Hello,

We supply drive units to machine builders, who fit them into indexing tables, feeders and light robot axes. We need a new unit: a 400 W AC servo motor with a 10:1 reducer, its output shaft in line with the motor. We expect to sell 2,000 a year.

The output must turn endlessly both ways at 300 rpm, with at least 10 N m continuously and 30 N m while accelerating. Starts and stops can load it with 58.8 N m. The shaft also takes 490 N sideways at its tip, and 980 N pushing it toward the motor. Lost motion at the output must stay under 1 arcminute, and the position signal must give at least 80,000 counts per output turn. The loads are balanced, so nothing has to be held with the power off.

Our customers' plates have a 65 mm pilot hole and six M6 screws on an 84 mm circle. The shaft end is 20 h7 for a 6 mm key, its tip 73 mm ahead of the plate, and takes hubs 35 mm long. We want to exchange the motor alone, so its joint must follow our stock: 50 mm pilot, 3 mm deep, four M5 screws on a 70 mm circle, and a 14 x 30 mm shaft with a 5 mm key.

The amplifier gives 200 V three-phase, 2.8 A continuous and 8.5 A peak. It reads 5 V incremental and commutation signals as differential pairs. Its leads take a 4-way power plug and a 15-way signal plug.

The whole unit may be 300 mm long with its shaft, 115 mm across without the leads, and weigh 6.5 kg. It works indoors at up to 40 °C, in workshop dust, and must not drip grease. Machines are overhauled after 4,000 running hours; until then it needs no attention, even at full continuous load with the full side load.

Regards

**Design reasoning**

**What the shaft asks of the motor**

I count on 88% efficiency in the reducer. Then 10 N m at the output needs 10 / (10 × 0.88) = 1.14 N m from the motor, and 30 N m needs 3.4 N m. A 400 W motor at 3,000 rpm gives 1.27 N m, so the output gets 11.2 N m, and 33.6 N m at a motor peak of 3.82 N m. The hardest start or stop, 58.8 N m, puts up to 6.7 N m on the motor's shaft.

**One arcminute decides the reducer**

At a radius of 35 mm, one arcminute is 0.010 mm. A planetary stage would have to keep the play of all its meshes within that, and wear would add to it. A strain-wave gear has no play, but at 10:1 and this radius its thin ring would be bent about 3.5 mm out of round on every turn.

I choose a ball drive, whose play can be closed by pushing its parts together. A crank makes a disc orbit without spinning. The disc has a 22-lobed groove, the output disc a 20-lobed one, and 21 balls of 6.5 mm run in both. The ratio is 1 − 22/20 = −1/10: the output turns against the motor, which the amplifier's setting allows for.

Something must stop the orbiting disc from spinning. An Oldham disc would slide and add play. Twelve more balls, each in a pair of ring grooves, roll instead and close under the same preload.

**The throw: crank load against groove shape**

With a 1 mm throw, 1.27 N m puts 1.27 kN across the crank, about 1.45 kN with the radial part of the track forces. A longer throw would ease that. But the balls bear 1.86 mm to the side of their path (3.25 × sin 35°), and the path must not bend tighter. At 1 mm throw its tightest bend is 2.35 mm; at 1.25 mm it would be 1.5 mm, and the flank would be undercut. So the throw stays at 1 mm and the bearing carries the load.

A double-row 4205 with C = 19 kN lasts (19 / 1.45)³ million turns, about 12,500 h at 3,000 rpm, from this load alone; preload and the other bearings shorten the life of the whole unit. In the hardest stop it sees some 7.6 kN against a static rating of 14.6 kN, and the 6005 behind it 3.6 kN against 6.55 kN.

What orbits has an unbalance of 490 g mm, or 48 N at full speed. One counterweight opposite the crank cancels that force. It sits about 10 mm behind the orbiting mass, so a couple of about 0.5 N m remains.

**Play that the nut can't reach**

A ring nut, M50 x 1.5, pushes a tapered bearing, the output shaft and both sets of balls against the rear cover. It can't close play under the crank, where 0.001 mm is 0.0001 rad, or 21 arcseconds, at the output. The input shaft's three bearings therefore have reduced clearance, and each seat and journal is ground to suit its own bearing. The crank's throw is 0.006 mm longer than the tracks', which keeps the rings to one side of their journals.

**Carrying the side load**

The output shaft runs in the tapered bearing and a 6910, whose load centres are only about 18 mm apart. The 490 N at the tip becomes 490 × 68 / 18 = 1.9 kN on the 6910. A wider span would lengthen the boss or move the discs back; with this one the 6910 (C = 14.6 kN) lasts some 25,000 h at 300 rpm from the side load alone, the tapered bearing longer.

Even the 16.5 mm circle left under the keyway sees only 67 MPa of torsion at 58.8 N m, or 119 MPa combined with the side load's bending. Three times that at the keyway's end is still below the core's yield, about 590 MPa. The inward 980 N passes through the balls: 47 N on each of the 21, 82 N on each of the twelve. The shaft's shoulder stands 1.5 mm proud of the nut, so a hub pushed home clears the seal; 38.5 mm of shaft is left for it.

**A motor to fit the stock flange**

The motor is 60 mm square, with eight poles and twelve teeth. A one-piece stator would need its slots open toward the rotor for winding. I split it into a star of teeth and a yoke: ready-wound coils slide on from outside, then the yoke closes the ring. Thin bridges shut the slots at the bore.

Each coil has 50 turns of 0.6 mm wire. Twelve coils of 0.36 ohm at 2.8 A give 34 W cold. I estimate 1.29 N m hot at that current, which is little in hand over 1.27. The magnets sit in two packs turned 7.5° against each other, half a cogging period.

An aluminium adapter plate centres the motor on the reducer. The keyed shaft enters the hollow crank by 25 mm, and the four M5 screws are driven past the motor's notched corners.

**Position signal and leads**

An optical disc with 2,500 lines on the motor gives 2,500 × 4 × 10 = 100,000 counts per output turn. A sensor on the output would also see the reducer's errors, but would need a far finer disc and room round the shaft. The hub slides on the shaft to set a 0.3 mm optical gap, and the carrier turns 5° each way to match the commutation tracks to the magnets.

Both leads are moulded into flanged grommets, so a pull ends at the case. The earth core has 35 mm of slack and would tear last. No lead moves with the output.

**Materials and processes at 2,000 a year**

The housing is forged in C45 and turned. The grooved discs are 16MnCr5: turned, milled, case-hardened in a press quench, ground in their seats and lapped in their tracks. The nut takes up what the lapping removes.

The input shaft is turned from 42CrMo4. The motor's brackets and encoder cap are die-cast with draft, and its frame is sawn from an extrusion that already has the bolt holes. Laminations are stamped, and the formers and encoder carrier are moulded. Balls, bearings, magnets, seal and electronic components are bought.

**Assembly and service**

The output shaft with its bearings goes into the warmed housing from behind, followed by the balls, the crank with its disc, the coupling balls and the cover. The tapered bearing's cup goes in from the front. The nut is set only when all is cold, to about 0.07 N m of idle torque, because the preload would climb as the housing shrank. The motor is built and phased separately and bolted on last. Four screws release it, and its phasing stays as set. The reducer is greased for life.

**Check against the brief**

- 10:1 and 300 rpm: met, 3,000 / 10, with a back-EMF of some 85 V against the amplifier's 200 V. 400 W: open, with 1.29 N m estimated for 1.27; to be tested.
- 10 and 30 N m: 11.2 and 33.6 calculated; efficiency and motor torque to be tested.
- 58.8 N m in starts and stops: shaft and crank bearing hold by calculation, the bearing with a factor of 1.9; the tracks, at an estimated 3,360 MPa, are to be tested.
- 490 N and 980 N: calculated; to be tested together with torque.
- Lost motion under 1 arcminute: estimated at 20 to 30 arcseconds with a tight motor key; to be measured. A 5 h9 key in its P9 keyway can have 0.018 mm of play, 53 arcseconds more, so keys must be selected to fit.
- 80,000 counts: met, 100,000.
- 4,000 h: estimated at 6,300 h, and 4,400 h with every matched fit at its tightest; to be tested.
- 300 mm long: met, 73 + 66 + 127 = 266 mm. 115 mm across: met, just over 100 mm at the label.
- 6.5 kg: estimated at 5.6 kg; to be weighed.
- Plate, shaft end and motor joint: met, 65 h7 and six M6 on 84 mm; 20 h7, tip at 73 mm, 38.5 mm for hubs; 50 x 3 mm, four M5 on 70 mm, shaft 14 x 30 mm. Plugs: met, 4 and 15 ways.
- Differential signals: open; the encoder board's two line drivers aren't in the model yet.
- 40 °C, dust and grease: lip seal, sealed input bearing, gasket and grommets are provided; to be tested. The winding's temperature at full load has still to be calculated.
- No holding: met; there is no brake, and the reducer can be driven backwards.

The weak spots are the crank bearing, which sets the life, and the hand-matched fits: 12,000 a year, whose grinding time isn't worked out. The winding has no temperature sensor and relies on the amplifier's overload trip, which the buyer must confirm; otherwise a sensor must be added. The encoder can't see errors in the reducer.

design.py (build123d, millimetres) builds the pieces and their assembly, and ends with product, the parts list, where each made piece names the folder of its shop programs. Its other words: bodies: what moves as one, the first standing still; joins: how the copies of a body hold; joints: a tree, each at 0 in the pose drawn; flexible: thin and springy; couples: gears, screws, belts and cables; cables: drawn only; order: each copy with the way it comes from, and how far; show: about six seconds of the product at work; stands: false if it is held, hung or bolted down; mounted: what a wall, door or bench holds; in_place: wound, tied or threaded where it sits; carries: the load of its use; yearly: how many are made in a year; spec: the ratings, loads, sizes and flows of such a product; drives: what moves each axis; tools: tool points with their payload; tolerances: datums, sizes and fits that matter, by piece. Part 1 of 3:

FILE: design.py
"""Servo actuator: a 400 W AC servo motor on a coaxial 10:1 ball reducer.

Every piece is built about the common axis, z toward the motor and y up. A station (_AT) is a
distance behind the reducer's mounting face or, in the motor, behind the motor's flange face.
"""
import cmath
import math

from build123d import *


# ---- Fits and fasteners
PRESS, TIGHT = 0.01, 0.02  # interference: against a shoulder; under a rotating load
SNUG, SLIP = 0.01, 0.02  # play: of a sliding ring or shaft end; of a spigot
EDGE, LEAD_IN, ROOT_R = 0.3, 0.5, 0.5
PITCH = {3: 0.5, 4: 0.7, 5: 0.8, 6: 1.0}
TAP_DRILL = {3: 2.5, 4: 3.3, 5: 4.2, 6: 5.0}
CLEARANCE = {3: 3.4, 4: 4.5, 5: 5.5}
COUNTERBORE = {3: (6, 3.5), 4: (8, 4.5), 5: (9.5, 5.5)}
CAP_HEAD = {3: (5.5, 2.5), 4: (7, 3), 5: (8.5, 4)}  # ISO 4762: head, key
DRILL_POINT = 140

# ---- Bearings and seal: bore, outside, width. The hub bearing has C3 clearance, for its tight rings
# Play under the crank is backlash at the output, so the input shaft's three bearings have CM clearance, and each seat is ground
# to suit its own bearing and closes it to between 0.004 and 0.008 of preload.
MATCHED_SEAT = "JS8"  # the band that holds all sizes which those seats may come to
CRANK_BEARING = (25, 52, 18)  # 4205, two rows: C 19 kN, C0 14.6 kN
POCKET_BEARING = (17, 40, 16)  # 4203, two rows: C 14.8 kN, C0 9.5 kN
INPUT_BEARING = (25, 47, 12)  # 6005, in the fixed disc
HUB_BEARING = (50, 72, 12)  # 6910
TAPER_BEARING, CUP_W = (25, 47, 15), 11.5  # 32005
FRONT_BEARING = (15, 35, 11)  # 6202
REAR_BEARING = (10, 30, 9)  # 6200
SEAL = (25, 38, 7)  # ISO 6194 lip seal
SEAL_TRACK_D = SEAL[0] - 0.1  # h11; the cone passes over it without touching

# ---- Ball drive: 22 lobes drive 20 through 21 balls, so the output turns 1 - 22/20 of the crank
RATIO = 10
OUTPUT_LOBES, BALLS, ECCENTRIC_LOBES = 2 * RATIO, 2 * RATIO + 1, 2 * RATIO + 2
COUPLING_BALLS = 12
BALL_D, BALL_PCD, THROW = 6.5, 70, 1
WAVE = THROW / 2
BALL_RISE = 0.8  # a ball's centre over each grooved face
# After a press quench the tracks are diamond-lapped to form, within 0.003, in place of jig grinding. The nut takes up what that removes
FLANK_R, DRIVE_CONTACT, COUPLING_CONTACT = 0.52 * BALL_D, 35, 25  # the flanks' radius, and the angles at which the unloaded balls bear on them
BIARCS = 6  # pairs of arcs to a lobe: within 0.003 of the trochoid
DISC_D = 79
CAGE_OD, CAGE_ID, CAGE_T, CAGE_HOLE, COUPLING_HOLE = 79, 61, 1, BALL_D + 0.4, BALL_D + 0.2

# ---- Housing
BODY_D, BODY_L, HOUSING_L = 100, 56, 46
BOSS_D, BOSS_L = 65, 26.5  # pilot 65 h7
MOUNT_PCD, MOUNT_HOLES, MOUNT_M, MOUNT_DEPTH = 84, 6, 6, 12
CAVITY_D, CAVITY_AT = 82, 19
# The crank's load runs round every outer ring of the reducer, so all of them are tight.
HUB_SEAT_D, CUP_SEAT_D = HUB_BEARING[1] - TIGHT, TAPER_BEARING[1] - TIGHT
CRANK_SEAT_D, POCKET_SEAT_D, INPUT_SEAT_D = CRANK_BEARING[1] - TIGHT, POCKET_BEARING[1] - TIGHT, INPUT_BEARING[1] - TIGHT
HUB_BEARING_AT, CONE_AT = CAVITY_AT - HUB_BEARING[2], -1.5
CUP_AT = CONE_AT - TAPER_BEARING[2]
NUT_THREAD, NUT_PITCH, NUT_THREAD_L, RELIEF_W = 50, 1.5, 7, 2.5
COVER_PCD, COVER_SCREWS, COVER_M, COVER_SCREW_L, COVER_ANGLE, COVER_DEPTH = 90, 6, 4, 14, 15, 10
DOWEL_D, DOWEL_L, DOWEL_DEPTH, DOWEL_ANGLE = 4, 12, 6, 90
DOWEL_SLOT_W, DOWEL_SLOT_L, DOWEL_SLOT_DEPTH = DOWEL_D + 2 * SLIP, 5, 6.5  # radial, in the fixed disc: the spigot centres it, the dowel keeps it from turning

# Half sections are corners (diameter, z), with a chamfer or, if negative, a radius as third size.
HOUSING_OUTSIDE = [(BOSS_D - SLIP, -BOSS_L, 1.5), (BOSS_D - SLIP, 0, -ROOT_R), (BODY_D, 0, 0.8), (BODY_D, HOUSING_L, EDGE)]
HOUSING_BORE = [(CAVITY_D, HOUSING_L, LEAD_IN), (CAVITY_D, CAVITY_AT, -ROOT_R), (HUB_SEAT_D, CAVITY_AT, LEAD_IN),
                (HUB_SEAT_D, HUB_BEARING_AT - 0.5, -ROOT_R), (64, HUB_BEARING_AT - 0.5), (64, 4, -2), (CUP_SEAT_D, 4, LEAD_IN)]
NUT_RELIEF_D, NUT_RELIEF_AT = NUT_THREAD + 0.5, NUT_THREAD_L - BOSS_L
HOUSING_MOUTH = [(CUP_SEAT_D, NUT_RELIEF_AT + RELIEF_W, LEAD_IN), (NUT_RELIEF_D, NUT_RELIEF_AT + RELIEF_W),
                 (NUT_RELIEF_D, NUT_RELIEF_AT), (NUT_THREAD, NUT_RELIEF_AT), (NUT_THREAD, -BOSS_L, EDGE)]

# ---- Fixed disc: the rear cover. z = 0 lies on the housing
COVER_T, SPIGOT_L = BODY_L - HOUSING_L, 2
REAR_PILOT_D, REAR_PILOT_L = 65, 2
FIXED_FACE_AT = HOUSING_L - SPIGOT_L
WEIGHT_ROOM_D, INPUT_BEARING_AT, REAR_BOSS_OD, LIP_T = 61, 49, 54, 1.2
INPUT_SEAT_Z, INPUT_SEAT_END = INPUT_BEARING_AT - HOUSING_L, INPUT_BEARING_AT + INPUT_BEARING[2] - HOUSING_L
ADAPTER_PCD, ADAPTER_SCREWS, ADAPTER_M, ADAPTER_SCREW_L, ADAPTER_ANGLE, ADAPTER_DEPTH = 76, 6, 5, 10, 45, 6.8
FIXED_OUTSIDE = [(CAVITY_D - SLIP, -SPIGOT_L, LEAD_IN), (CAVITY_D - SLIP, 0), (BODY_D, 0, EDGE), (BODY_D, COVER_T, EDGE),
                 (REAR_PILOT_D - SLIP, COVER_T), (REAR_PILOT_D - SLIP, COVER_T + REAR_PILOT_L, LEAD_IN),
                 (REAR_BOSS_OD, COVER_T + REAR_PILOT_L, -ROOT_R), (REAR_BOSS_OD, INPUT_SEAT_END + LIP_T, LEAD_IN)]
FIXED_INSIDE = [(41, INPUT_SEAT_END + LIP_T, EDGE), (41, INPUT_SEAT_END), (INPUT_SEAT_D, INPUT_SEAT_END, -ROOT_R), (INPUT_SEAT_D, INPUT_SEAT_Z, LEAD_IN),
                (WEIGHT_ROOM_D, INPUT_SEAT_Z, -0.8), (WEIGHT_ROOM_D, -SPIGOT_L, EDGE)]

# ---- Output shaft. z = 0 is its grooved face
OUTPUT_FACE_AT, OUTPUT_DISC_T, POCKET_AT, RECESS_D = 30, 10.4, 23, 61
HUB_END_AT = POCKET_AT - POCKET_BEARING[2] - 2  # the hub runs on past the pocket's floor
SHAFT_D, SHAFT_L, NOSE_L = 20, 40, 33  # shaft end 20 h7, standing 40 out of the nut
STAND_OFF = 1.5  # of its shoulder, so that a hub pushed home runs clear of nut and seal
KEYWAY_W, KEYWAY_DEPTH, KEYWAY_L = 6, 3.5, 25  # for a DIN 6885 key 6 x 6
CENTRE_D, CENTRE_MOUTH, CENTRE_DEPTH = 2.5, 4, 5
OUTPUT_ANGLE = 33
JOURNAL_D, HUB_D, STEM_D, STEM_ROOT_D = TAPER_BEARING[0] + TIGHT, HUB_BEARING[0] + PRESS, 32, 45
TIP_Z = -(OUTPUT_FACE_AT + NOSE_L + SHAFT_L)
SHOULDER_Z = TIP_Z + SHAFT_L - STAND_OFF
CUP_Z, CONE_Z, HUB_END_Z, HUB_Z, POCKET_Z = (at - OUTPUT_FACE_AT for at in (CUP_AT, CONE_AT, HUB_END_AT, CAVITY_AT, POCKET_AT))
OUTPUT_OUTSIDE = [(SHAFT_D - SNUG, TIP_Z, 1), (SHAFT_D - SNUG, SHOULDER_Z, -ROOT_R), (SEAL_TRACK_D, SHOULDER_Z, 0.8),
                  (SEAL_TRACK_D, CUP_Z - 1.5), (JOURNAL_D, CUP_Z - 0.5), (JOURNAL_D, CONE_Z, -ROOT_R), (STEM_D, CONE_Z, EDGE), (STEM_D, CONE_Z + 2),
                  (STEM_ROOT_D, HUB_END_Z), (HUB_D, HUB_END_Z, LEAD_IN), (HUB_D, HUB_Z, -ROOT_R), (55, HUB_Z),
                  (55, -OUTPUT_DISC_T, -ROOT_R), (DISC_D, -OUTPUT_DISC_T, LEAD_IN), (DISC_D, 0, LEAD_IN)]
OUTPUT_INSIDE = [(RECESS_D, 0, EDGE), (RECESS_D, POCKET_Z, 2.5), (POCKET_SEAT_D, POCKET_Z, LEAD_IN), (POCKET_SEAT_D, POCKET_Z - POCKET_BEARING[2], -ROOT_R),
                 (35, POCKET_Z - POCKET_BEARING[2]), (35, POCKET_Z - POCKET_BEARING[2] - 1, -ROOT_R)]

# ---- Input shaft and counterweight. z = 0 is the shaft's inner end
INPUT_AT = POCKET_AT - POCKET_BEARING[2]
INPUT_L = INPUT_BEARING_AT + INPUT_BEARING[2] - INPUT_AT
# The load stands still on all three inner rings. Each journal is ground to suit its own ring, with 0.002 of play at most: the rings still slide,
# and the nut's preload passes through the balls alone. The collar floats between two of them.
CRANK_THROW, THROW_ZONE = THROW + 0.006, 0.007  # longer than the tracks' throw, so that the coupling's pull keeps the rings to one side of their journals
CRANK_FLOAT, POCKET_FLOAT, CRANK_AT = 0.3, 0.5, 25
COLLAR_D, COLLAR_LIP_D, COLLAR_LIP_T, COLLAR_FLAT = 30, 32, 0.5, 14.4
NECK_Z, CRANK_Z, SLEEVE_Z = POCKET_BEARING[2] + POCKET_FLOAT, CRANK_AT - INPUT_AT, INPUT_BEARING_AT - INPUT_AT
COLLAR_Z = CRANK_Z + CRANK_BEARING[2] + CRANK_FLOAT
COLLAR_L = SLEEVE_Z - COLLAR_Z
PIN_D, NECK_D, CRANK_D, SLEEVE_D = POCKET_BEARING[0], 19, CRANK_BEARING[0], INPUT_BEARING[0]
INPUT_BORE, INPUT_BORE_L, INPUT_DRILL = 14, 28, 13  # 14 H7 with a keyway 5 P9, 16.3 across
KEY_W, KEY_L, KEY_SUNK, KEY_ACROSS = 5, 18, 3, 16.3  # DIN 6885 key 5 x 5
KEYSEAT_W = KEY_W - TIGHT
KEY_RELIEF_D, KEY_RELIEF_W = 19.6, 4
WEIGHT_R, WEIGHT_HUB_R, WEIGHT_T, WEIGHT_SCREW = 29.5, 18.5, 4.8, (3, 5)  # 490 g mm, as much as all that orbits; faced, to run clear of the crank bearing
WEIGHT_AT = INPUT_BEARING_AT - COLLAR_LIP_T - WEIGHT_T
INPUT_OUTSIDE = [(PIN_D, 0, LEAD_IN), (PIN_D, NECK_Z), (NECK_D, NECK_Z), (NECK_D, COLLAR_Z),
                 (COLLAR_D - SLIP, COLLAR_Z, EDGE), (COLLAR_D - SLIP, SLEEVE_Z - COLLAR_LIP_T), (COLLAR_LIP_D, SLEEVE_Z - COLLAR_LIP_T),
                 (COLLAR_LIP_D, SLEEVE_Z), (SLEEVE_D, SLEEVE_Z), (SLEEVE_D, INPUT_L, 1)]
CRANK_OUTSIDE = [(CRANK_D, CRANK_Z, LEAD_IN), (CRANK_D, COLLAR_Z)]
INPUT_INSIDE = [(INPUT_BORE, INPUT_L), (INPUT_BORE, INPUT_L - INPUT_BORE_L + KEY_RELIEF_W), (KEY_RELIEF_D, INPUT_L - INPUT_BORE_L + KEY_RELIEF_W),
                (KEY_RELIEF_D, INPUT_L - INPUT_BORE_L)]

# ---- Eccentric disc. z = 0 is the face with the hypocycloid
ECCENTRIC_AT = OUTPUT_FACE_AT + 2 * BALL_RISE
ECCENTRIC_T = FIXED_FACE_AT - 2 * BALL_RISE - ECCENTRIC_AT
ECCENTRIC_SEAT_Z = CRANK_AT - ECCENTRIC_AT
ECCENTRIC_HUB_D, ECCENTRIC_HUB_Z = 58, ECCENTRIC_SEAT_Z - LIP_T
TIMING_D, TIMING_DEPTH, TIMING_ANGLE = 3, 3, 180 / COUPLING_BALLS  # a hole by which the disc is set square to the housing's dowel
ECCENTRIC_OUTSIDE = [(ECCENTRIC_HUB_D, ECCENTRIC_HUB_Z, 2), (ECCENTRIC_HUB_D, 0, -0.8), (DISC_D, 0, LEAD_IN), (DISC_D, ECCENTRIC_T, LEAD_IN)]
ECCENTRIC_INSIDE = [(CRANK_SEAT_D, ECCENTRIC_T, LEAD_IN), (CRANK_SEAT_D, ECCENTRIC_SEAT_Z, -ROOT_R), (46, ECCENTRIC_SEAT_Z), (46, ECCENTRIC_HUB_Z, EDGE)]

# ---- Preload nut. z = 0 is its face
NUT_D, NUT_T, NUT_L = 64, 5, NOSE_L + CUP_AT
NUT_PCD, PIN_HOLE_D, PIN_HOLES, NUT_ANGLE = 55, 4, 4, 50
LOCK_ANGLE, LOCK_SCREW = 45, (4, 6)
NUT_NECK_D, NUT_NOSE_D, NUT_NOSE_L = 47.5, 46.5, 2.5
NUT_OUTSIDE = [(NUT_D, 0, LEAD_IN), (NUT_D, NUT_T, LEAD_IN), (NUT_NECK_D, NUT_T), (NUT_NECK_D, NUT_T + RELIEF_W), (NUT_THREAD, NUT_T + RELIEF_W),
               (NUT_THREAD, NUT_L - NUT_NOSE_L, 1), (NUT_NOSE_D, NUT_L - NUT_NOSE_L), (NUT_NOSE_D, NUT_L, EDGE)]
NUT_INSIDE = [(40, NUT_L, EDGE), (40, NUT_L - 3), (33, NUT_L - 3), (33, SEAL[2]), (SEAL[1], SEAL[2]), (SEAL[1], 0, LEAD_IN)]

# ---- Adapter plate. z = 0 lies on the fixed disc
ADAPTER_T, ADAPTER_RECESS, RUN_OUT_D = 10, 2.5, 8
MOTOR_AT, MOTOR_ANGLE = BODY_L + ADAPTER_T, -15
PILOT_D, PILOT_L, FLANGE_PCD, FLANGE_M, FLANGE_SCREW_L = 50, 3, 70, 5, 14  # the usual 60 servo flange
ADAPTER_OUTSIDE = [(BODY_D, 0, 0.8), (BODY_D, ADAPTER_T, EDGE)]
BOSS_ROOM_D, BOSS_ROOM_L = REAR_BOSS_OD + 2, INPUT_SEAT_END + LIP_T + 0.5 - COVER_T
ADAPTER_INSIDE = [(PILOT_D, ADAPTER_T, LEAD_IN), (PILOT_D, BOSS_ROOM_L, EDGE), (BOSS_ROOM_D, BOSS_ROOM_L, -ROOT_R), (BOSS_ROOM_D, ADAPTER_RECESS, EDGE),
                  (REAR_PILOT_D, ADAPTER_RECESS), (REAR_PILOT_D, 0, LEAD_IN)]

# ---- Motor case
SQUARE, NOTCH, NOTCH_R, LOBE_R = 60, 20, 4.5, 3
FRAME_AT, REAR_AT, REAR_L, MOTOR_L = 12, 75, 14, 127
FRAME_L, BACK_AT = REAR_AT - FRAME_AT, REAR_AT + REAR_L
FLANGE_T, FLANGE_D = 6.5, 80
DRAFT, CORE_DRAFT = 1.3, 3
BOLT_XY, BOLT_M, BOLT_L, BOLT_DEPTH = (16, 26), 3, 80, 7.5  # cap screws in four lobes, through bolts in the other four
STATOR_D, STOP_D, CASE_SPIGOT_L = 55, 53.5, 2  # the stator stops on the step between the frame's two bores
CLOCK_ANGLE, CLOCK_W, CLOCK_H, CLOCK_PLAY = 60, 2.5, 1, 0.3  # a key on the stator, in a groove of the frame
FRONT_ROOM_D, REAR_ROOM_D = 50.5, 51
FRONT_BEARING_AT, FRONT_BOSS_D, FRONT_BOSS_AT, FRONT_FLOOR_AT = -1, 41, 13.5, 2.5
CLIP_GROOVE_D, CLIP_GROOVE_W, CLIP_T = 37, 1.6, 1.5  # for a DIN 472 circlip 35
SHIM = (25, FRONT_BEARING[1], 0.3)  # DIN 988, chosen to leave the outer ring 0.05 of end play at most
SHIM_AT, FRONT_HOLE_D = FRONT_BEARING_AT + FRONT_BEARING[2], 26  # a sleeve through the hole backs the inner ring while the rotor is pressed in
CLIP_AT = SHIM_AT + SHIM[2]
CLIP_GROOVE_END = CLIP_AT + CLIP_T
CLIP_GROOVE_AT = CLIP_GROOVE_END - CLIP_GROOVE_W
REAR_BEARING_Z, REAR_BOSS_D, REAR_FLOOR_Z, WAVE_GAP, REAR_HOLE_D = 0.5, 35, 10.5, 1.5, 17
REAR_SEAT_Z = REAR_BEARING_Z + REAR_BEARING[2] + WAVE_GAP
POST_R, SCREW_BOSS_D, SCREW_BOSS_Z, CARRIER_ANGLES, EARTH_ANGLE = 21, 6, 6, (120, 300), 60
LUG_T, EARTH_WASHER = 0.8, (3.2, 6, 0.5)
LOBE_CORE_D, LOBE_CORE_L = 3.5, 8.5
GASKET_T, GASKET_SQUEEZE = 1, 0.2  # 50 Shore A
CAP_AT = BACK_AT + GASKET_T - GASKET_SQUEEZE
CAP_L, CAP_SQUARE, CAP_D, CAP_DRAFT = MOTOR_L - CAP_AT, 62, 55.2, 1
CAP_BASE_T, CAP_PAD_W, CAP_PAD_H, CAP_WASHER = 2.5, 23, 5.5, (3.1, 5.6, 1)
CAP_ID, CAP_WALL, CAP_CORE_DRAFT, CAP_SCREW_L = 51.6, 2, 1.7, 10

# ---- Anchorage of the leads: each is moulded into a flanged grommet
POWER_HOLE_D, POWER_HOLE_Z, POWER_CABLE_D = 8.5, REAR_L / 2, 6.5
CLAMP_SEAT_X, GROMMET_RECESS_D, GROMMET_RECESS_L = 29.4, 12, 2  # a plate shuts the power grommet's flange in a recess
CLAMP_L, CLAMP_W, CLAMP_T, CLAMP_SPAN, CLAMP_SCREW_L = 27, 13, 1.5, 20, 6
SIGNAL_HOLE_D, SIGNAL_HOLE_Z, SIGNAL_CABLE_D = 10.5, 23, 6.5
SIGNAL_SEAT_X, SIGNAL_FLANGE_D, SIGNAL_FLANGE_T = 23.8, 15, 2.5  # the signal grommet's flange lies on a flat inside the cap
SIGNAL_WALL_X = CAP_D / 2 - SIGNAL_HOLE_Z * math.tan(math.radians(CAP_DRAFT))

# ---- Stator: 12 teeth in a star, which takes ready-wound coils from outside and is then closed by the yoke
SHEET_T, SHEETS, STACK_AT = 0.5, 92, 21
STACK_L = SHEET_T * SHEETS
FRAME_FIT = 0.09  # the aluminium frame still grips by 0.04 when 80 K warmer
SLOTS, STATOR_BORE, TOOTH_W, SHOE_X, YOKE_X, TOOTH_X, SLOT_R = 12, 31, 4.2, 16.4, 24.5, 25.1, 0.3
BRIDGE_W, BRIDGE_T = 2.4, 0.5  # thin bridges join the teeth, and shut the slots toward the rotor
TURNS, WIRE_D, COIL_BUILD, COIL_OHMS = 50, 0.6, 3.5, 0.36  # 9.9 A/mm2 and 34 W at the rated 2.8 A
LINER_T, LINER_GAP, TAIL_R, TAIL_ANGLE, LEAD_ANGLE = 0.2, 0.03, 21.7, 7.5, 2.5
FORMER_T, FORMER_R, FENCE_W, FENCE_H = 1.5, 0.8, 7.8, 5.3
BOARD_T, RING_T, RING_OD, RING_ID, TAIL_HOLE, LEAD_HOLE = 1.6, 1.2, 50, 31.2, 0.9, 1.4
RING_AT = STACK_AT + STACK_L + FENCE_H
FIRST_COILS = (-5, -4, -3)  # U, V and W begin away from the grommet, which gives their cores slack to lift the bracket

# ---- Rotor: 8 poles in two packs. The second is turned over, which skews the magnets by half a cogging period
POLES, CORE_D, CORE_BORE, CORE_FIT, RIB_W, RIB_H = 8, 24, 16, 0.04, 0.8, 0.7
PACK_SHEETS, PACK_L, SKEW = SHEETS // 2, STACK_L / 2, 180 / math.lcm(SLOTS, POLES)
TAB_W, TAB_H, CORE_KEYWAY_W, CORE_KEYWAY_DEPTH = 2.9, 0.7, 3, 0.9
MAGNET_D, MAGNET_L, MAGNET_ARC, GLUE, BANDAGE_T = 29.8, PACK_L - 0.25, 40, 0.05, 0.15  # shorter than a pack, so that the end rings don't crush them
END_RING_T = 2.5
END_RING = [(CORE_BORE, 0, EDGE), (MAGNET_D, 0), (MAGNET_D, END_RING_T), (CORE_BORE, END_RING_T, EDGE)]
CORE_SEAT_AT, CORE_SEAT_END = STACK_AT - END_RING_T, STACK_AT + STACK_L + END_RING_T + 1
MOTOR_SHAFT_L, MOTOR_KEY_AT, SHAFT_END_AT, SHAFT_END_D = 30, -18, 98, 8  # shaft end 14 h6 x 30
END_FLAT_X, END_FLAT_L, END_CENTRE_D, END_CENTRE_MOUTH, END_CENTRE_DEPTH = 3.5, 6, 1.6, 3.2, 4  # the flat is in line with the core's keyway
MOTOR_SHAFT_OUTSIDE = [(INPUT_BORE - SNUG, -MOTOR_SHAFT_L, LEAD_IN), (INPUT_BORE - SNUG, -PILOT_L - 1.5), (FRONT_BEARING[0] + PRESS, -PILOT_L),
                       (FRONT_BEARING[0] + PRESS, SHIM_AT), (19.5, SHIM_AT, EDGE), (19.5, CORE_SEAT_AT, EDGE), (CORE_BORE + CORE_FIT, CORE_SEAT_AT),
                       (CORE_BORE + CORE_FIT, CORE_SEAT_END, LEAD_IN), (14, CORE_SEAT_END), (14, REAR_AT + REAR_BEARING_Z, EDGE),
                       (REAR_BEARING[0] + PRESS, REAR_AT + REAR_BEARING_Z), (REAR_BEARING[0] + PRESS, REAR_AT + REAR_SEAT_Z, LEAD_IN),
                       (SHAFT_END_D - SNUG, REAR_AT + REAR_SEAT_Z), (SHAFT_END_D - SNUG, SHAFT_END_AT, EDGE)]

# ---- Encoder. z = 0 is the rear bracket's back
CARRIER_D, CARRIER_T, CARRIER_ID, CARRIER_SPIGOT_L, CARRIER_SCREW_L = 49, 2.5, 13.5, 2, 8
PHASING = 5  # degrees each way that the carrier turns in its slots, to trim U, V and W to the magnets
POST_D, POST_H, POST_ANGLES, POST_HOLE_D, POST_HOLE_L, POST_CORE_D = 5.4, 12, (90, 210, 330), 1.85, 6, 2.6
LAMP_D, LAMP_H, LAMP_FLANGE_D, LAMP_FLANGE_T, LAMP_LEAD_D, LAMP_LEAD_L, LAMP_PITCH = 4.7, 4.5, 5.5, 0.5, 0.45, 1.6, 2.54  # TO-46, its leads cropped
TRACK_R, LAMP_BOSS_H, LAMP_WALL, LAMP_SLOT_W, LAMP_SLOT_X = 14, 6, 1.2, 3.6, (-22.4, -12.2)
SENSOR, RETICLE_T, SOCKET, SOCKET_X = (6, 8, 2), 0.7, (4.5, 18, 8), 11
OPTICAL_GAP = 0.3  # between reticle and disc, more than the rotor's end play: the hub slides on the shaft, and is locked against a shim
CODE_D, CODE_BORE, CODE_T = 34, 10, 1
CODE_Z = POST_H - SENSOR[2] - RETICLE_T - OPTICAL_GAP - CODE_T
HUB_OD, HUB_FOOT_Z, HUB_TOP_Z, HUB_SCREW_Z, HUB_SCREW = 16, 3, 9.5, 5.5, (3, 4)  # the disc is glued on with its index over the set screw
HUB_OUTSIDE = [(HUB_OD, HUB_FOOT_Z, EDGE), (HUB_OD, CODE_Z), (CODE_BORE - SLIP, CODE_Z), (CODE_BORE - SLIP, HUB_TOP_Z, EDGE)]
HUB_INSIDE = [(SHAFT_END_D, HUB_TOP_Z), (SHAFT_END_D, HUB_FOOT_Z, EDGE)]
BOARD_D, BOARD_BORE, BOARD_HOLE, BOARD_NOTCH_D = 48, 8, 2.7, 9  # the holes let the reticle be aligned on the tracks; the notches pass a driver
LAMP_PADS = ((-21, 1.3), (-21, -1.3))

PLUG_PITCH, PLUG_BLOCK_L, PLUG_SILO_L = 4.14, 15, 8.7
SIGNAL_PLUG, SIGNAL_PLUG_AT, SIGNAL_PLUG_HEADING = (3, 5, 16.5, 22.4), (-89, 93), 230  # ways across and up, width, height
POWER_PLUG, POWER_PLUG_AT, POWER_PLUG_HEADING = (2, 2, 9.8, 9.8), (-76.5, 70), 268
SIGNAL_SLEEVE_D, POWER_SLEEVE_D, FAN_L = 10, 8, 6  # a sleeve guards each lead from its grommet to the tie; the signal cores fan out before their plug
TIE_AT, TIE_HEADING, TIE_ACROSS, TIE_W, TIE_T, TIE_HEAD = (-64.5, 136, 27), (-1, -2, -2), (2, -4, 3), 2.5, 1, 4.5
TIE_SPAN = (SIGNAL_SLEEVE_D + POWER_SLEEVE_D) / 2 + 0.1
LABEL_T = 0.15
MOTOR_LABEL, MOTOR_LABEL_AT = (29, 39), 48
REDUCER_LABEL_ARC, REDUCER_LABEL_ANGLE, REDUCER_LABEL_AT, REDUCER_LABEL_L = 56, 67, 20, 24

UP = (Align.CENTER, Align.CENTER, Align.MIN)


# ---------------------------------------------------------------- Sketches and features that pieces share
def polar(radius, angle):
    return radius * math.cos(math.radians(angle)), radius * math.sin(math.radians(angle))


def circle_of(pcd, count, first=0):
    return [polar(pcd / 2, first + 360 * k / count) for k in range(count)]


def lobes(side):
    """Four of the motor's eight lobes: side 1 takes the cap screws, side -1 the through bolts."""
    x, y = side * BOLT_XY[0], BOLT_XY[1]
    return [(x, y), (-y, x), (-x, -y), (y, -x)]


def half_section(corners):
    """The half section of a round piece, to be revolved about z."""
    with BuildSketch(Plane.XZ) as section:
        Polygon(*[(d / 2, z) for d, z, *_ in corners], align=None)
        for d, z, *size in corners:
            if size:
                corner = section.vertices().sort_by_distance((d / 2, z, 0))[0]
                chamfer(corner, size[0]) if size[0] > 0 else fillet(corner, -size[0])
    return section.sketch


def on_axis(corners):
    """Closes a solid piece's outline along the axis."""
    return [(0, corners[0][1]), *corners, (0, corners[-1][1])]


def drill_depth(m, depth):
    return depth + 2 * PITCH[m]


def blind_hole(d, depth, mouth_d=None, mouth_depth=0):
    """A drilled hole with its point, from z = 0 down; its mouth may be wider."""
    point = d / 2 / math.tan(math.radians(DRILL_POINT / 2))
    mouth = [(mouth_d, -mouth_depth), (mouth_d, 0)] if mouth_d else []
    with BuildPart(mode=Mode.PRIVATE) as hole:
        revolve(half_section([(0, 0), (0, -depth - point), (d, -depth), (d, -mouth_depth), *mouth]), Axis.Z)
    return hole.part


def tapped_hole(m, depth):
    return blind_hole(TAP_DRILL[m], drill_depth(m, depth), m, depth)


def facing_front(z):
    """A face at z that looks toward the output, with x and y mirrored about x."""
    return Plane((0, 0, z), x_dir=(1, 0, 0), z_dir=(0, 0, -1))


def ball_path(lobe_count, t):
    """Place and heading, as complex numbers, on the ball centres' epicycloid (20 lobes) or hypocycloid (22 lobes)."""
    sense = BALLS - lobe_count
    round_part, wave_part = BALL_PCD / 2 * cmath.exp(1j * t), WAVE * cmath.exp(1j * sense * BALLS * t)
    heading = 1j * (round_part + BALLS * wave_part)
    return round_part + sense * wave_part, heading / abs(heading)


def groove_knots(lobe_count):
    """Where the tangent arcs meet that make up that path."""
    knots, step = [], 2 * math.pi / (lobe_count * BIARCS)
    for k in range(lobe_count * BIARCS):
        (p, u), (q, v) = ball_path(lobe_count, k * step), ball_path(lobe_count, (k + 1) * step)
        along, bend = ((q - p) * (u + v).conjugate()).real, abs(u - v) ** 2
        arm = abs(q - p) ** 2 / (along + math.sqrt(along ** 2 + bend * abs(q - p) ** 2))
        knots += [p, (p + q + arm * (u - v)) / 2]
    return [(knot.real, knot.imag) for knot in knots]


def flank_centre(contact):
    """The centre of the flank that a ball bears on at that angle: its offset toward that flank, and its height over the face."""
    across, up = polar(FLANK_R - BALL_D / 2, 90 + contact)
    return across, BALL_RISE + up


def track_section(arc, side):
    """The gothic arch across the start of one of the track's arcs. It reaches no further than that arc's centre."""
    across, up = flank_centre(DRIVE_CONTACT)
    plane = Plane(arc @ 0, x_dir=(arc % 0).cross(Vector(0, 0, 1)), z_dir=(arc % 0) * -side)
    reach = plane.to_local_coords(arc.arc_center).X
    with BuildSketch(plane) as section:
        with Locations((0, 0.02)):
            Rectangle(2 * abs(reach) + BALL_D, BALL_D, align=(Align.CENTER, Align.MAX))
        with Locations((reach, 0)):
            Rectangle(BALL_D, 2 * BALL_D, align=(Align.MIN if reach > 0 else Align.MAX, Align.CENTER), mode=Mode.SUBTRACT)
        for x in (across, -across):
            with Locations((x, up)):
                Circle(FLANK_R, mode=Mode.INTERSECT)
    return section.sketch


def wavy_groove(lobe_count, side):
    """One lobe of the track in the face z = 0, whose balls lie on that side of it. Inside the hypocycloid's tightest bend the lips meet in a ridge."""
    knots, arcs, heading = [(x, y, 0) for x, y in groove_knots(lobe_count)], [], (0, 1, 0)
    with BuildPart(mode=Mode.PRIVATE) as groove:
        with BuildLine(mode=Mode.PRIVATE):
            for start, end in zip(knots, knots[1:3 * BIARCS]):
                arcs.append(TangentArc(start, end, tangent=heading).edge())
                heading = arcs[-1] % 1
        bend, run = arcs[BIARCS - 1], arcs[BIARCS + 1:]
        revolve(track_section(bend, side), Axis(bend.arc_center, (bend % 0).cross(bend % 1)), 2 * math.degrees(bend.length / bend.radius))
        sweep(track_section(run[0], side), Wire(run))
    return groove.part


def ring_groove():
    """The ring-shaped track in the face z = 0 in which a coupling ball circles, bearing on its outer flank."""
    across, up = flank_centre(COUPLING_CONTACT)
    with BuildPart(mode=Mode.PRIVATE) as groove:
        with BuildSketch(Plane.XZ):
            with Locations((WAVE + across, up)):
                Circle(FLANK_R)
            Rectangle(BALL_D, BALL_D, align=(Align.MIN, Align.MAX), mode=Mode.INTERSECT)
        revolve(axis=Axis.Z)
    return groove.part


def motor_section():
    """The motor's square, its corners notched for the flange screws."""
    with BuildSketch() as section:
        Rectangle(SQUARE, 2 * NOTCH)
        Rectangle(2 * NOTCH, SQUARE)
        fillet(section.vertices().sort_by_distance((0, 0, 0))[:4], NOTCH_R)
        fillet(section.vertices().sort_by_distance((0, 0, 0))[-8:], LOBE_R)
    return section.sketch


def cap_foot():
    """What lies on the gasket: a disc, four pads, and a rounded lug on one side of each pad."""
    with BuildSketch() as disc:
        Circle(CAP_SQUARE / 2 - 0.5)
    with BuildSketch() as pads:
        RectangleRounded(CAP_SQUARE, CAP_PAD_W, 1)
        RectangleRounded(CAP_PAD_W, CAP_SQUARE, 1)
    with BuildSketch() as lugs, PolarLocations(0, 4), Locations((1, 1)):
        RectangleRounded(NOTCH - 1, SQUARE / 2 - 1, NOTCH - BOLT_XY[0], align=(Align.MIN, Align.MIN))
    return disc.sketch, pads.sketch, lugs.sketch


def cap_base():
    with BuildSketch() as base:
        add(cap_foot())
    return base.sketch


def clock_key(grow=0):
    """The stator's key, on x; grown, the frame's groove."""
    with BuildSketch() as key:
        RectangleRounded(STATOR_D / 2 + CLOCK_H + grow, CLOCK_W + grow, 0.5, align=(Align.MIN, Align.CENTER))
    return key.sketch


def coil_side():
    """The room for one side of the coil on x: the places along the tooth where it begins, reaches its full build and ends, and its build at each."""
    slope, inner = math.tan(math.pi / SLOTS), SHOE_X + LINER_T
    taken = TOOTH_W / 2 + LINER_T + (LINER_T + LINER_GAP) / math.cos(math.pi / SLOTS)
    return [(inner, inner * slope - taken), ((COIL_BUILD + taken) / slope, COIL_BUILD), (YOKE_X - LINER_T, COIL_BUILD)]


def coil_tails(coil):
    """Where a coil's start and end pass through the winding board."""
    return [polar(TAIL_R, 360 * coil / SLOTS + side * TAIL_ANGLE) for side in (-1, 1)]


LEAD_ANGLES = [360 * coil / SLOTS - LEAD_ANGLE for coil in FIRST_COILS]
LEAD_PADS = [polar(TAIL_R, angle) for angle in LEAD_ANGLES]  # 2.7 clear of the earthed case


# ---------------------------------------------------------------- Reducer
def make_housing():
    with BuildPart() as housing:
        revolve(half_section(HOUSING_OUTSIDE + HOUSING_BORE + HOUSING_MOUTH), Axis.Z)
        with Locations(facing_front(0)), PolarLocations(MOUNT_PCD / 2, MOUNT_HOLES):
            add(tapped_hole(MOUNT_M, MOUNT_DEPTH), mode=Mode.SUBTRACT)
            CounterSinkHole(MOUNT_M / 2, MOUNT_M / 2 + EDGE, 1, 90)
        with Locations((0, 0, HOUSING_L)):
            with PolarLocations(COVER_PCD / 2, COVER_SCREWS, COVER_ANGLE):
                add(tapped_hole(COVER_M, COVER_DEPTH), mode=Mode.SUBTRACT)
            with Locations(polar(COVER_PCD / 2, DOWEL_ANGLE)):
                add(blind_hole(DOWEL_D - 0.2, DOWEL_DEPTH + 1, DOWEL_D, DOWEL_DEPTH), mode=Mode.SUBTRACT)
    return housing.part


def make_fixed_disc():
    with BuildPart() as disc:
        revolve(half_section(FIXED_OUTSIDE + FIXED_INSIDE), Axis.Z)
        with Locations(facing_front(-SPIGOT_L)), PolarLocations(BALL_PCD / 2, COUPLING_BALLS):
            add(ring_groove(), mode=Mode.SUBTRACT)
        with Locations((0, 0, COVER_T)):
            with PolarLocations(COVER_PCD / 2, COVER_SCREWS, COVER_ANGLE):
                CounterBoreHole(CLEARANCE[COVER_M] / 2, COUNTERBORE[COVER_M][0] / 2, COUNTERBORE[COVER_M][1])
            with PolarLocations(ADAPTER_PCD / 2, ADAPTER_SCREWS, ADAPTER_ANGLE):
                add(tapped_hole(ADAPTER_M, ADAPTER_DEPTH), mode=Mode.SUBTRACT)
            with Locations(polar(COVER_PCD / 2, DOWEL_ANGLE)):
                Hole((DOWEL_D - 0.2) / 2)
        with BuildSketch(), Locations(polar(COVER_PCD / 2, DOWEL_ANGLE)):
            SlotOverall(DOWEL_SLOT_L, DOWEL_SLOT_W, rotation=DOWEL_ANGLE)
        extrude(amount=DOWEL_SLOT_DEPTH, mode=Mode.SUBTRACT)
    return disc.part


def make_eccentric_disc():
    with BuildPart() as disc:
        revolve(half_section(ECCENTRIC_OUTSIDE + ECCENTRIC_INSIDE), Axis.Z)
        with Locations((0, 0, ECCENTRIC_T)):
            with PolarLocations(BALL_PCD / 2, COUPLING_BALLS):
                add(ring_groove(), mode=Mode.SUBTRACT)
            with Locations(polar(BALL_PCD / 2, TIMING_ANGLE)):
                add(blind_hole(TIMING_D, TIMING_DEPTH), mode=Mode.SUBTRACT)
        with PolarLocations(0, ECCENTRIC_LOBES):
            add(wavy_groove(ECCENTRIC_LOBES, -1), mode=Mode.SUBTRACT)
    return disc.part


def make_output_shaft():
    with BuildPart() as shaft:
        revolve(half_section(on_axis(OUTPUT_OUTSIDE + OUTPUT_INSIDE)), Axis.Z)
        with Locations(facing_front(TIP_Z)):
            add(blind_hole(CENTRE_D, CENTRE_DEPTH), mode=Mode.SUBTRACT)
            CounterSinkHole(CENTRE_D / 2, CENTRE_MOUTH / 2, 2, 60)
        with BuildSketch(Plane.YZ.offset(SHAFT_D / 2 - KEYWAY_DEPTH)), Locations((0, TIP_Z)):
            SlotOverall(2 * KEYWAY_L, KEYWAY_W, rotation=90)
        extrude(amount=KEYWAY_DEPTH, mode=Mode.SUBTRACT)
        with PolarLocations(0, OUTPUT_LOBES):
            add(wavy_groove(OUTPUT_LOBES, 1), mode=Mode.SUBTRACT)
    return shaft.part


def make_input_shaft():
    with BuildPart() as crank:
        revolve(half_section(on_axis(CRANK_OUTSIDE)), Axis.Z)
    with BuildPart() as shaft:
        revolve(half_section(on_axis(INPUT_OUTSIDE)), Axis.Z)
        with Locations((CRANK_THROW, 0)):
            add(crank.part)
        revolve(half_section(on_axis(INPUT_INSIDE)), Axis.Z, mode=Mode.SUBTRACT)
        with Locations((0, 0, INPUT_L)):
            add(blind_hole(INPUT_DRILL, INPUT_BORE_L + 0.5, INPUT_BORE, 1), mode=Mode.SUBTRACT)
            CounterSinkHole(INPUT_BORE / 2, INPUT_BORE / 2 + LEAD_IN, 1, 90)
        with Locations((0, 0, INPUT_L)):  # keyway, on the crank's thick side
            Box(KEY_ACROSS - INPUT_BORE / 2, KEY_W, INPUT_BORE_L - 1, align=(Align.MIN, Align.CENTER, Align.MAX), mode=Mode.SUBTRACT)
        with Locations((COLLAR_FLAT, 0, COLLAR_Z)):  # flat for the counterweight's set screw
            Box(3, COLLAR_D, COLLAR_L, align=(Align.MIN, Align.CENTER, Align.MIN), mode=Mode.SUBTRACT)
    return shaft.part


def weight_outline():
    with BuildSketch() as outline:
        Circle(WEIGHT_R)
        Rectangle(WEIGHT_R, 2 * WEIGHT_R, align=(Align.MIN, Align.CENTER), mode=Mode.SUBTRACT)
        Circle(WEIGHT_HUB_R)
        fillet([v for v in outline.vertices() if abs(v.X) < 0.01], 2.5)
    return outline.sketch


def make_counterweight():
    with BuildPart() as weight:
        extrude(weight_outline(), WEIGHT_T)
        Hole(COLLAR_D / 2)
        chamfer(weight.edges().filter_by(GeomType.CIRCLE).filter_by(lambda e: abs(e.radius - COLLAR_D / 2) < 0.01).sort_by(Axis.Z)[-1], LEAD_IN)
        with Locations(Plane((WEIGHT_HUB_R, 0, WEIGHT_T / 2), z_dir=(1, 0, 0))):
            Hole(WEIGHT_SCREW[0] / 2, WEIGHT_HUB_R / 2)
    return weight.part


def cage_outline(balls, hole):
    with BuildSketch() as outline:
        Circle(CAGE_OD / 2)
        Circle(CAGE_ID / 2, mode=Mode.SUBTRACT)
        with PolarLocations(BALL_PCD / 2, balls):
            Circle(hole / 2, mode=Mode.SUBTRACT)
    return outline.sketch


def make_ball_cage():
    with BuildPart() as cage:
        extrude(cage_outline(BALLS, CAGE_HOLE), CAGE_T)
    return cage.part


def make_coupling_cage():
    """Keeps the twelve balls at the same point of their tracks while the cover goes on."""
    with BuildPart() as cage:
        extrude(cage_outline(COUPLING_BALLS, COUPLING_HOLE), CAGE_T)
    return cage.part


def make_preload_nut():
    with BuildPart() as nut:
        revolve(half_section(NUT_OUTSIDE + NUT_INSIDE), Axis.Z)
        with PolarLocations(NUT_PCD / 2, PIN_HOLES):
            Hole(PIN_HOLE_D / 2)
        with Locations(polar(NUT_PCD / 2, LOCK_ANGLE)):
            Hole(LOCK_SCREW[0] / 2)
    return nut.part


def make_adapter_plate():
    with BuildPart() as plate:
        revolve(half_section(ADAPTER_OUTSIDE + ADAPTER_INSIDE), Axis.Z)
        with Locations((0, 0, ADAPTER_T)), PolarLocations(ADAPTER_PCD / 2, ADAPTER_SCREWS, ADAPTER_ANGLE):
            CounterBoreHole(CLEARANCE[ADAPTER_M] / 2, COUNTERBORE[ADAPTER_M][0] / 2, COUNTERBORE[ADAPTER_M][1])
        with PolarLocations(FLANGE_PCD / 2, 4, 45 + MOTOR_ANGLE):
            Hole(FLANGE_M / 2)
            Cylinder(RUN_OUT_D / 2, ADAPTER_RECESS, align=UP, mode=Mode.SUBTRACT)  # the thread runs out into the recess
    return plate.part


# ---------------------------------------------------------------- Motor
def lean(depth, angle=CORE_DRAFT):
    """How much a drafted diameter changes over that depth."""
    return 2 * depth * math.tan(math.radians(angle))


def winding_room(d, mouth, floor, boss_d, boss_top):
    """The cast ring-shaped room between a bracket's wall and its bearing boss."""
    return [(d, mouth), (d - lean(abs(mouth - floor)), floor, -1), (boss_d + lean(abs(boss_top - floor)), floor, -1),
            (boss_d, boss_top), (0, boss_top), (0, mouth)]


def front_casting(stock=0):
    """The front bracket with its cast faces, and that much stock on pilot, spigot and end faces."""
    with BuildPart(mode=Mode.PRIVATE) as casting:
        with BuildSketch() as flange:
            Rectangle(SQUARE, SQUARE)
            Circle(FLANGE_D / 2, mode=Mode.INTERSECT)
        extrude(amount=FLANGE_T, taper=DRAFT)
        extrude(motor_section(), FRAME_AT + stock, taper=DRAFT)
        if stock:
            extrude(flange.sketch, -stock)
        end = FRAME_AT + CASE_SPIGOT_L + stock
        pilot, spigot = PILOT_D - SLIP + 2 * stock, STOP_D - SLIP + 2 * stock
        revolve(half_section(on_axis([(pilot, -PILOT_L - stock, LEAD_IN), (pilot, 1), (spigot, 1), (spigot, end, LEAD_IN)])), Axis.Z)
        revolve(half_section(winding_room(FRONT_ROOM_D, FRAME_AT + CASE_SPIGOT_L + 1, FRONT_FLOOR_AT, FRONT_BOSS_D, FRONT_BOSS_AT)), Axis.Z, mode=Mode.SUBTRACT)
    return casting.part


FRONT_BORE = [(FRONT_BEARING[1], FRONT_BOSS_AT), (FRONT_BEARING[1], CLIP_GROOVE_END), (CLIP_GROOVE_D, CLIP_GROOVE_END), (CLIP_GROOVE_D, CLIP_GROOVE_AT),
              (FRONT_BEARING[1], CLIP_GROOVE_AT), (FRONT_BEARING[1], FRONT_BEARING_AT), (FRONT_HOLE_D, FRONT_BEARING_AT), (FRONT_HOLE_D, -PILOT_L)]

def make_front_bracket():
    with BuildPart() as bracket:
        add(front_casting())
        revolve(half_section(on_axis(FRONT_BORE)), Axis.Z, mode=Mode.SUBTRACT)
        with Locations((0, 0, FRONT_BOSS_AT)):
            CounterSinkHole(FRONT_BEARING[1] / 2, FRONT_BEARING[1] / 2 + LEAD_IN, 1, 90)
        with PolarLocations(FLANGE_PCD / 2, 4, 45):
            Hole(CLEARANCE[FLANGE_M] / 2)
        with Locations((0, 0, FRAME_AT)), Locations(*lobes(-1)):
            add(tapped_hole(BOLT_M, BOLT_DEPTH), mode=Mode.SUBTRACT)
    return bracket.part


FRAME_BORE = [(STATOR_D, FRAME_L, LEAD_IN), (STATOR_D, STACK_AT - FRAME_AT), (STOP_D, STACK_AT - FRAME_AT), (STOP_D, 0, LEAD_IN)]


def make_motor_frame():
    with BuildPart() as frame:
        with BuildSketch():
            add(motor_section())
            add(clock_key(CLOCK_PLAY), rotation=CLOCK_ANGLE, mode=Mode.SUBTRACT)
        extrude(amount=FRAME_L)
        revolve(half_section([(2 * SQUARE, FRAME_L), *FRAME_BORE, (2 * SQUARE, 0)]), Axis.Z, mode=Mode.INTERSECT)
        with Locations(*lobes(-1)):
            Hole(CLEARANCE[BOLT_M] / 2)
    return frame.part


def rear_casting(stock=0):
    """The rear bracket with its cast faces, and that much stock on spigot and end faces."""
    with BuildPart(mode=Mode.PRIVATE) as casting:
        extrude(motor_section(), REAR_L + stock, taper=DRAFT)
        if stock:
            extrude(motor_section(), -stock, taper=-DRAFT)
        spigot = STATOR_D - SLIP + 2 * stock
        revolve(half_section(on_axis([(spigot, -CASE_SPIGOT_L - stock, LEAD_IN), (spigot, 1)])), Axis.Z)
        revolve(half_section(winding_room(REAR_ROOM_D, -CASE_SPIGOT_L - 1, REAR_FLOOR_Z, REAR_BOSS_D, 0)), Axis.Z, mode=Mode.SUBTRACT)
        with BuildSketch(Plane.XY.offset(REAR_FLOOR_Z + 0.5)):  # bridges for the carrier's screws and the earth screw
            for angle in (*CARRIER_ANGLES, EARTH_ANGLE):
                with Locations(polar(POST_R + 0.5, angle)):
                    Rectangle(10, SCREW_BOSS_D + 1, rotation=angle)
        extrude(amount=SCREW_BOSS_Z - REAR_FLOOR_Z - 0.5, taper=CORE_DRAFT)
        with Locations((0, 0, -1)), Locations(*lobes(1), *lobes(-1)):  # cored, so that the lobes don't cast porous
            Cone((LOBE_CORE_D + lean(LOBE_CORE_L + 1, 2)) / 2, LOBE_CORE_D / 2, LOBE_CORE_L + 1, align=UP, mode=Mode.SUBTRACT)
    return casting.part


REAR_BORE = [(REAR_BEARING[1], 0), (REAR_BEARING[1], REAR_SEAT_Z), (REAR_HOLE_D, REAR_SEAT_Z), (REAR_HOLE_D, REAR_L)]


def make_rear_bracket():
    with BuildPart() as bracket:
        add(rear_casting())
        revolve(half_section(on_axis(REAR_BORE)), Axis.Z, mode=Mode.SUBTRACT)
        with Locations(facing_front(0)):
            CounterSinkHole(REAR_BEARING[1] / 2, REAR_BEARING[1] / 2 + LEAD_IN, 1, 90)
        with Locations((0, 0, REAR_L)):
            with Locations(*lobes(-1)):
                CounterBoreHole(CLEARANCE[BOLT_M] / 2, COUNTERBORE[BOLT_M][0] / 2, COUNTERBORE[BOLT_M][1])
            with Locations(*lobes(1), *[polar(POST_R, angle) for angle in (*CARRIER_ANGLES, EARTH_ANGLE)]):
                Hole(BOLT_M / 2)
        seat = Plane((CLAMP_SEAT_X, 0, POWER_HOLE_Z), x_dir=(0, 1, 0), z_dir=(1, 0, 0))
        split(bisect_by=seat, keep=Keep.BOTTOM)
        with Locations(seat):
            add(blind_hole(POWER_HOLE_D, 6, GROMMET_RECESS_D, GROMMET_RECESS_L), mode=Mode.SUBTRACT)
            with GridLocations(CLAMP_SPAN, 0, 2, 1):
                Hole(BOLT_M / 2, 9)
    return bracket.part


def clamp_outline():
    with BuildSketch() as outline:
        RectangleRounded(CLAMP_L, CLAMP_W, 4)
    return outline.sketch


def make_lead_clamp():
    with BuildPart() as clamp:
        extrude(clamp_outline(), CLAMP_T)
        Hole(POWER_HOLE_D / 2)
        with GridLocations(CLAMP_SPAN, 0, 2, 1):
            Hole(CLEARANCE[BOLT_M] / 2)
    return clamp.part


def cap_casting():
    with BuildPart(mode=Mode.PRIVATE) as cap:
        for outline, height in zip(cap_foot(), (CAP_BASE_T, CAP_PAD_H, CAP_BASE_T)):
            extrude(outline, height, taper=CORE_DRAFT)
        revolve(half_section(on_axis([(CAP_D, 0), (CAP_D - lean(CAP_L, CAP_DRAFT), CAP_L, -0.8)])), Axis.Z)
        fillet([edge for edge in cap.edges().filter_by(GeomType.CIRCLE) if abs(edge.center().Z - CAP_PAD_H) < 0.01 and edge.radius > CAP_ID / 2], ROOT_R)
        depth, foot = CAP_L - CAP_WALL, SIGNAL_HOLE_Z - SIGNAL_FLANGE_D / 2 - 1
        with BuildPart(mode=Mode.SUBTRACT):
            revolve(half_section(on_axis([(CAP_ID, 0), (CAP_ID - lean(depth, CAP_CORE_DRAFT), depth, -1.5)])), Axis.Z)
            with BuildSketch(Plane.XZ):  # flat seat for the grommet's flange
                Polygon(*[(SIGNAL_SEAT_X - lean(z - SIGNAL_HOLE_Z, CAP_DRAFT) / 2, z) for z in (CAP_L, foot)], (CAP_ID, foot), (CAP_ID, CAP_L), align=None)
            extrude(amount=CAP_ID / 2, both=True, mode=Mode.SUBTRACT)
    return cap.part


def make_encoder_cap():
    with BuildPart() as cap:
        add(cap_casting())
        with Locations(*lobes(1)):
            Hole(CLEARANCE[BOLT_M] / 2)
        with Locations(Plane((CAP_D / 2, 0, SIGNAL_HOLE_Z), z_dir=(1, 0, 0))):
            Hole(SIGNAL_HOLE_D / 2, 6)
    return cap.part


def make_cap_gasket():
    with BuildPart() as gasket:
        extrude(cap_base(), GASKET_T)
        Hole(REAR_ROOM_D / 2)
        with Locations(*lobes(1)):
            Hole(CLEARANCE[BOLT_M] / 2)
    return gasket.part


def make_stator_lamination():
    """The star of teeth."""
    with BuildPart() as sheet:
        with BuildSketch() as star:
            RegularPolygon(SHOE_X, SLOTS, major_radius=False, rotation=180 / SLOTS)
            with PolarLocations(0, SLOTS):
                RectangleRounded(TOOTH_X, TOOTH_W, SLOT_R, align=(Align.MIN, Align.CENTER))
            root = math.hypot(SHOE_X, TOOTH_W / 2)
            fillet([v for v in star.vertices() if abs(math.hypot(v.X, v.Y) - root) < 0.01], SLOT_R)
            with PolarLocations(STATOR_BORE / 2 + BRIDGE_T, SLOTS, 180 / SLOTS):
                RectangleRounded(2, BRIDGE_W, SLOT_R, align=(Align.MIN, Align.CENTER), mode=Mode.SUBTRACT)
            Circle(STATOR_BORE / 2, mode=Mode.SUBTRACT)
        extrude(amount=SHEET_T)
    return sheet.part


def make_yoke_lamination():
    """The ring round the star, with a notch for each tooth."""
    with BuildPart() as sheet:
        with BuildSketch():
            Circle((STATOR_D + FRAME_FIT) / 2)
            add(clock_key(), rotation=CLOCK_ANGLE)
            RegularPolygon(YOKE_X, SLOTS, major_radius=False, rotation=180 / SLOTS, mode=Mode.SUBTRACT)
            with PolarLocations(0, SLOTS):
                RectangleRounded(TOOTH_X + SLIP, TOOTH_W + 2 * SLIP, SLOT_R, align=(Align.MIN, Align.CENTER), mode=Mode.SUBTRACT)
        extrude(amount=SHEET_T)
    return sheet.part


def make_rotor_lamination():
    with BuildPart() as sheet:
        with BuildSketch():
            Circle(CORE_D / 2)
            with PolarLocations(CORE_D / 2, POLES, 180 / POLES + SKEW / 2):  # ribs that space the magnets
                RectangleRounded(2 * RIB_H, RIB_W, 0.3)
            Circle(CORE_BORE / 2 + CORE_FIT, mode=Mode.SUBTRACT)
            with Locations((CORE_BORE / 2, 0)):  # tab for the shaft's keyway
                RectangleRounded(2 * TAB_H, TAB_W, 0.3)
        extrude(amount=SHEET_T)
    return sheet.part


def make_end_ring():
    """Shuts the magnets in, and is drilled when the rotor is balanced."""
    with BuildPart() as ring:
        revolve(half_section(END_RING), Axis.Z)
    return ring.part


def make_coil_former():
    """A saddle on each end of a tooth. Its fence keeps the coil off the rotor, and carries the winding board."""
    with BuildPart() as former:
        with BuildSketch(), Locations((STATOR_BORE / 2, 0)):
            Rectangle(SHOE_X - STATOR_BORE / 2, FENCE_W, align=(Align.MIN, Align.CENTER))
        extrude(amount=FENCE_H, taper=0.5)
        with BuildSketch(Plane.YZ.offset(SHOE_X - 0.2)) as saddle:
            Rectangle(TOOTH_W, FORMER_T, align=(Align.CENTER, Align.MIN))
            fillet(saddle.vertices().group_by(Axis.Y)[-1], FORMER_R)
        extrude(amount=YOKE_X - SHOE_X)
    return former.part


def make_motor_shaft():
    with BuildPart() as shaft:
        revolve(half_section(on_axis(MOTOR_SHAFT_OUTSIDE)), Axis.Z)
        with BuildSketch(Plane.YZ.offset(INPUT_BORE / 2 - KEY_SUNK)), Locations((0, MOTOR_KEY_AT)):
            SlotOverall(KEY_L, KEYSEAT_W, rotation=90)
        extrude(amount=KEY_SUNK, mode=Mode.SUBTRACT)
        with BuildSketch(Plane.YZ.offset(CORE_BORE / 2 - CORE_KEYWAY_DEPTH)), Locations((0, (STACK_AT + CORE_SEAT_END) / 2)):
            SlotCenterToCenter(CORE_SEAT_END - STACK_AT, CORE_KEYWAY_W, rotation=90)
        extrude(amount=2 * CORE_KEYWAY_DEPTH, mode=Mode.SUBTRACT)
        with Locations((END_FLAT_X, 0, SHAFT_END_AT)):
            Box(1, SHAFT_END_D, END_FLAT_L, align=(Align.MIN, Align.CENTER, Align.MAX), mode=Mode.SUBTRACT)
        with Locations((0, 0, SHAFT_END_AT)):
            add(blind_hole(END_CENTRE_D, END_CENTRE_DEPTH), mode=Mode.SUBTRACT)
            CounterSinkHole(END_CENTRE_D / 2, END_CENTRE_MOUTH / 2, 2, 60)
    return shaft.part


def make_winding_board():
    with BuildPart() as board:
        with BuildSketch():
            Circle(RING_OD / 2)
            Circle(RING_ID / 2, mode=Mode.SUBTRACT)
            with Locations(*[place for coil in range(SLOTS) for place in coil_tails(coil)]):
                Circle(TAIL_HOLE / 2, mode=Mode.SUBTRACT)
            with Locations(*LEAD_PADS):
                Circle(LEAD_HOLE / 2, mode=Mode.SUBTRACT)
        extrude(amount=RING_T)
    return board.part


def make_encoder_carrier():
    with BuildPart() as carrier:
        spigot = REAR_HOLE_D - 0.1
        revolve(half_section([(CARRIER_ID, -CARRIER_SPIGOT_L), (spigot, -CARRIER_SPIGOT_L, EDGE), (spigot, 0), (CARRIER_D, 0), (CARRIER_D - 0.1, CARRIER_T),
                              (CARRIER_ID + 0.2, CARRIER_T)]), Axis.Z)
        with Locations(*[polar(POST_R, angle) for angle in POST_ANGLES]):
            Cone(POST_D / 2, (POST_D - lean(POST_H, 1)) / 2, POST_H, align=UP)
            Cone(POST_CORE_D / 2, (POST_CORE_D - 0.2) / 2, POST_H - POST_HOLE_L, align=UP, mode=Mode.SUBTRACT)
            Hole(POST_HOLE_D / 2)
        with BuildSketch():
            for angle in CARRIER_ANGLES:
                SlotArc(CenterArc((0, 0), POST_R, angle - PHASING, 2 * PHASING, mode=Mode.PRIVATE), CLEARANCE[3])
        extrude(amount=CARRIER_T, taper=-1, mode=Mode.SUBTRACT)
        with Locations((-TRACK_R, 0, CARRIER_T)):  # the lamp's socket
            height, bore = LAMP_BOSS_H - CARRIER_T, LAMP_FLANGE_D + 0.2
            Cone(bore / 2 + LAMP_WALL, bore / 2 + LAMP_WALL - 0.06, height, align=UP)
            Cone(bore / 2, bore / 2 + 0.06, height, align=UP, mode=Mode.SUBTRACT)
        with BuildSketch(), Locations((sum(LAMP_SLOT_X) / 2, 0)):  # open under the lamp, for its tab, leads and wires
            RectangleRounded(LAMP_SLOT_X[1] - LAMP_SLOT_X[0], LAMP_SLOT_W, 0.8)
        extrude(amount=LAMP_BOSS_H, taper=-1, mode=Mode.SUBTRACT)
    return carrier.part


def make_encoder_hub():
    with BuildPart() as hub:
        revolve(half_section(HUB_OUTSIDE + HUB_INSIDE), Axis.Z)
        with Locations(Plane((HUB_OD / 2, 0, HUB_SCREW_Z), z_dir=(1, 0, 0))):
            Hole(HUB_SCREW[0] / 2, HUB_OD / 2)
    return hub.part


def board_outline():
    with BuildSketch() as outline:
        Circle(BOARD_D / 2)
        with Locations(*[polar(POST_R + 0.5, angle) for angle in CARRIER_ANGLES]):
            Circle(BOARD_NOTCH_D / 2, mode=Mode.SUBTRACT)
    return outline.sketch


def make_encoder_board():
    with BuildPart() as board:
        with BuildSketch():
            add(board_outline())
            Circle(BOARD_BORE / 2, mode=Mode.SUBTRACT)
            with Locations(*[polar(POST_R, angle) for angle in POST_ANGLES]):
                Circle(BOARD_HOLE / 2, mode=Mode.SUBTRACT)
        extrude(amount=BOARD_T)
    return board.part


# ---------------------------------------------------------------- Bought parts
def make_round(corners):
    with BuildPart() as part:
        revolve(half_section(corners), Axis.Z)
    return part.part


def make_ring(bore, outside, width):
    return make_round([(bore, 0), (outside, 0), (outside, width), (bore, width)])


def make_bearing(bore, outside, width):
    """Inner ring, and outer ring with the balls and seals."""
    land, lip = bore + 0.32 * (outside - bore), outside - 0.25 * (outside - bore)
    return (make_round([(bore, 0, ROOT_R), (land, 0), (land, width), (bore, width, ROOT_R)]),
            make_round([(land + 0.1, EDGE), (lip, EDGE), (lip, 0), (outside, 0, ROOT_R), (outside, width, ROOT_R), (lip, width), (lip, width - EDGE), (land + 0.1, width - EDGE)]))
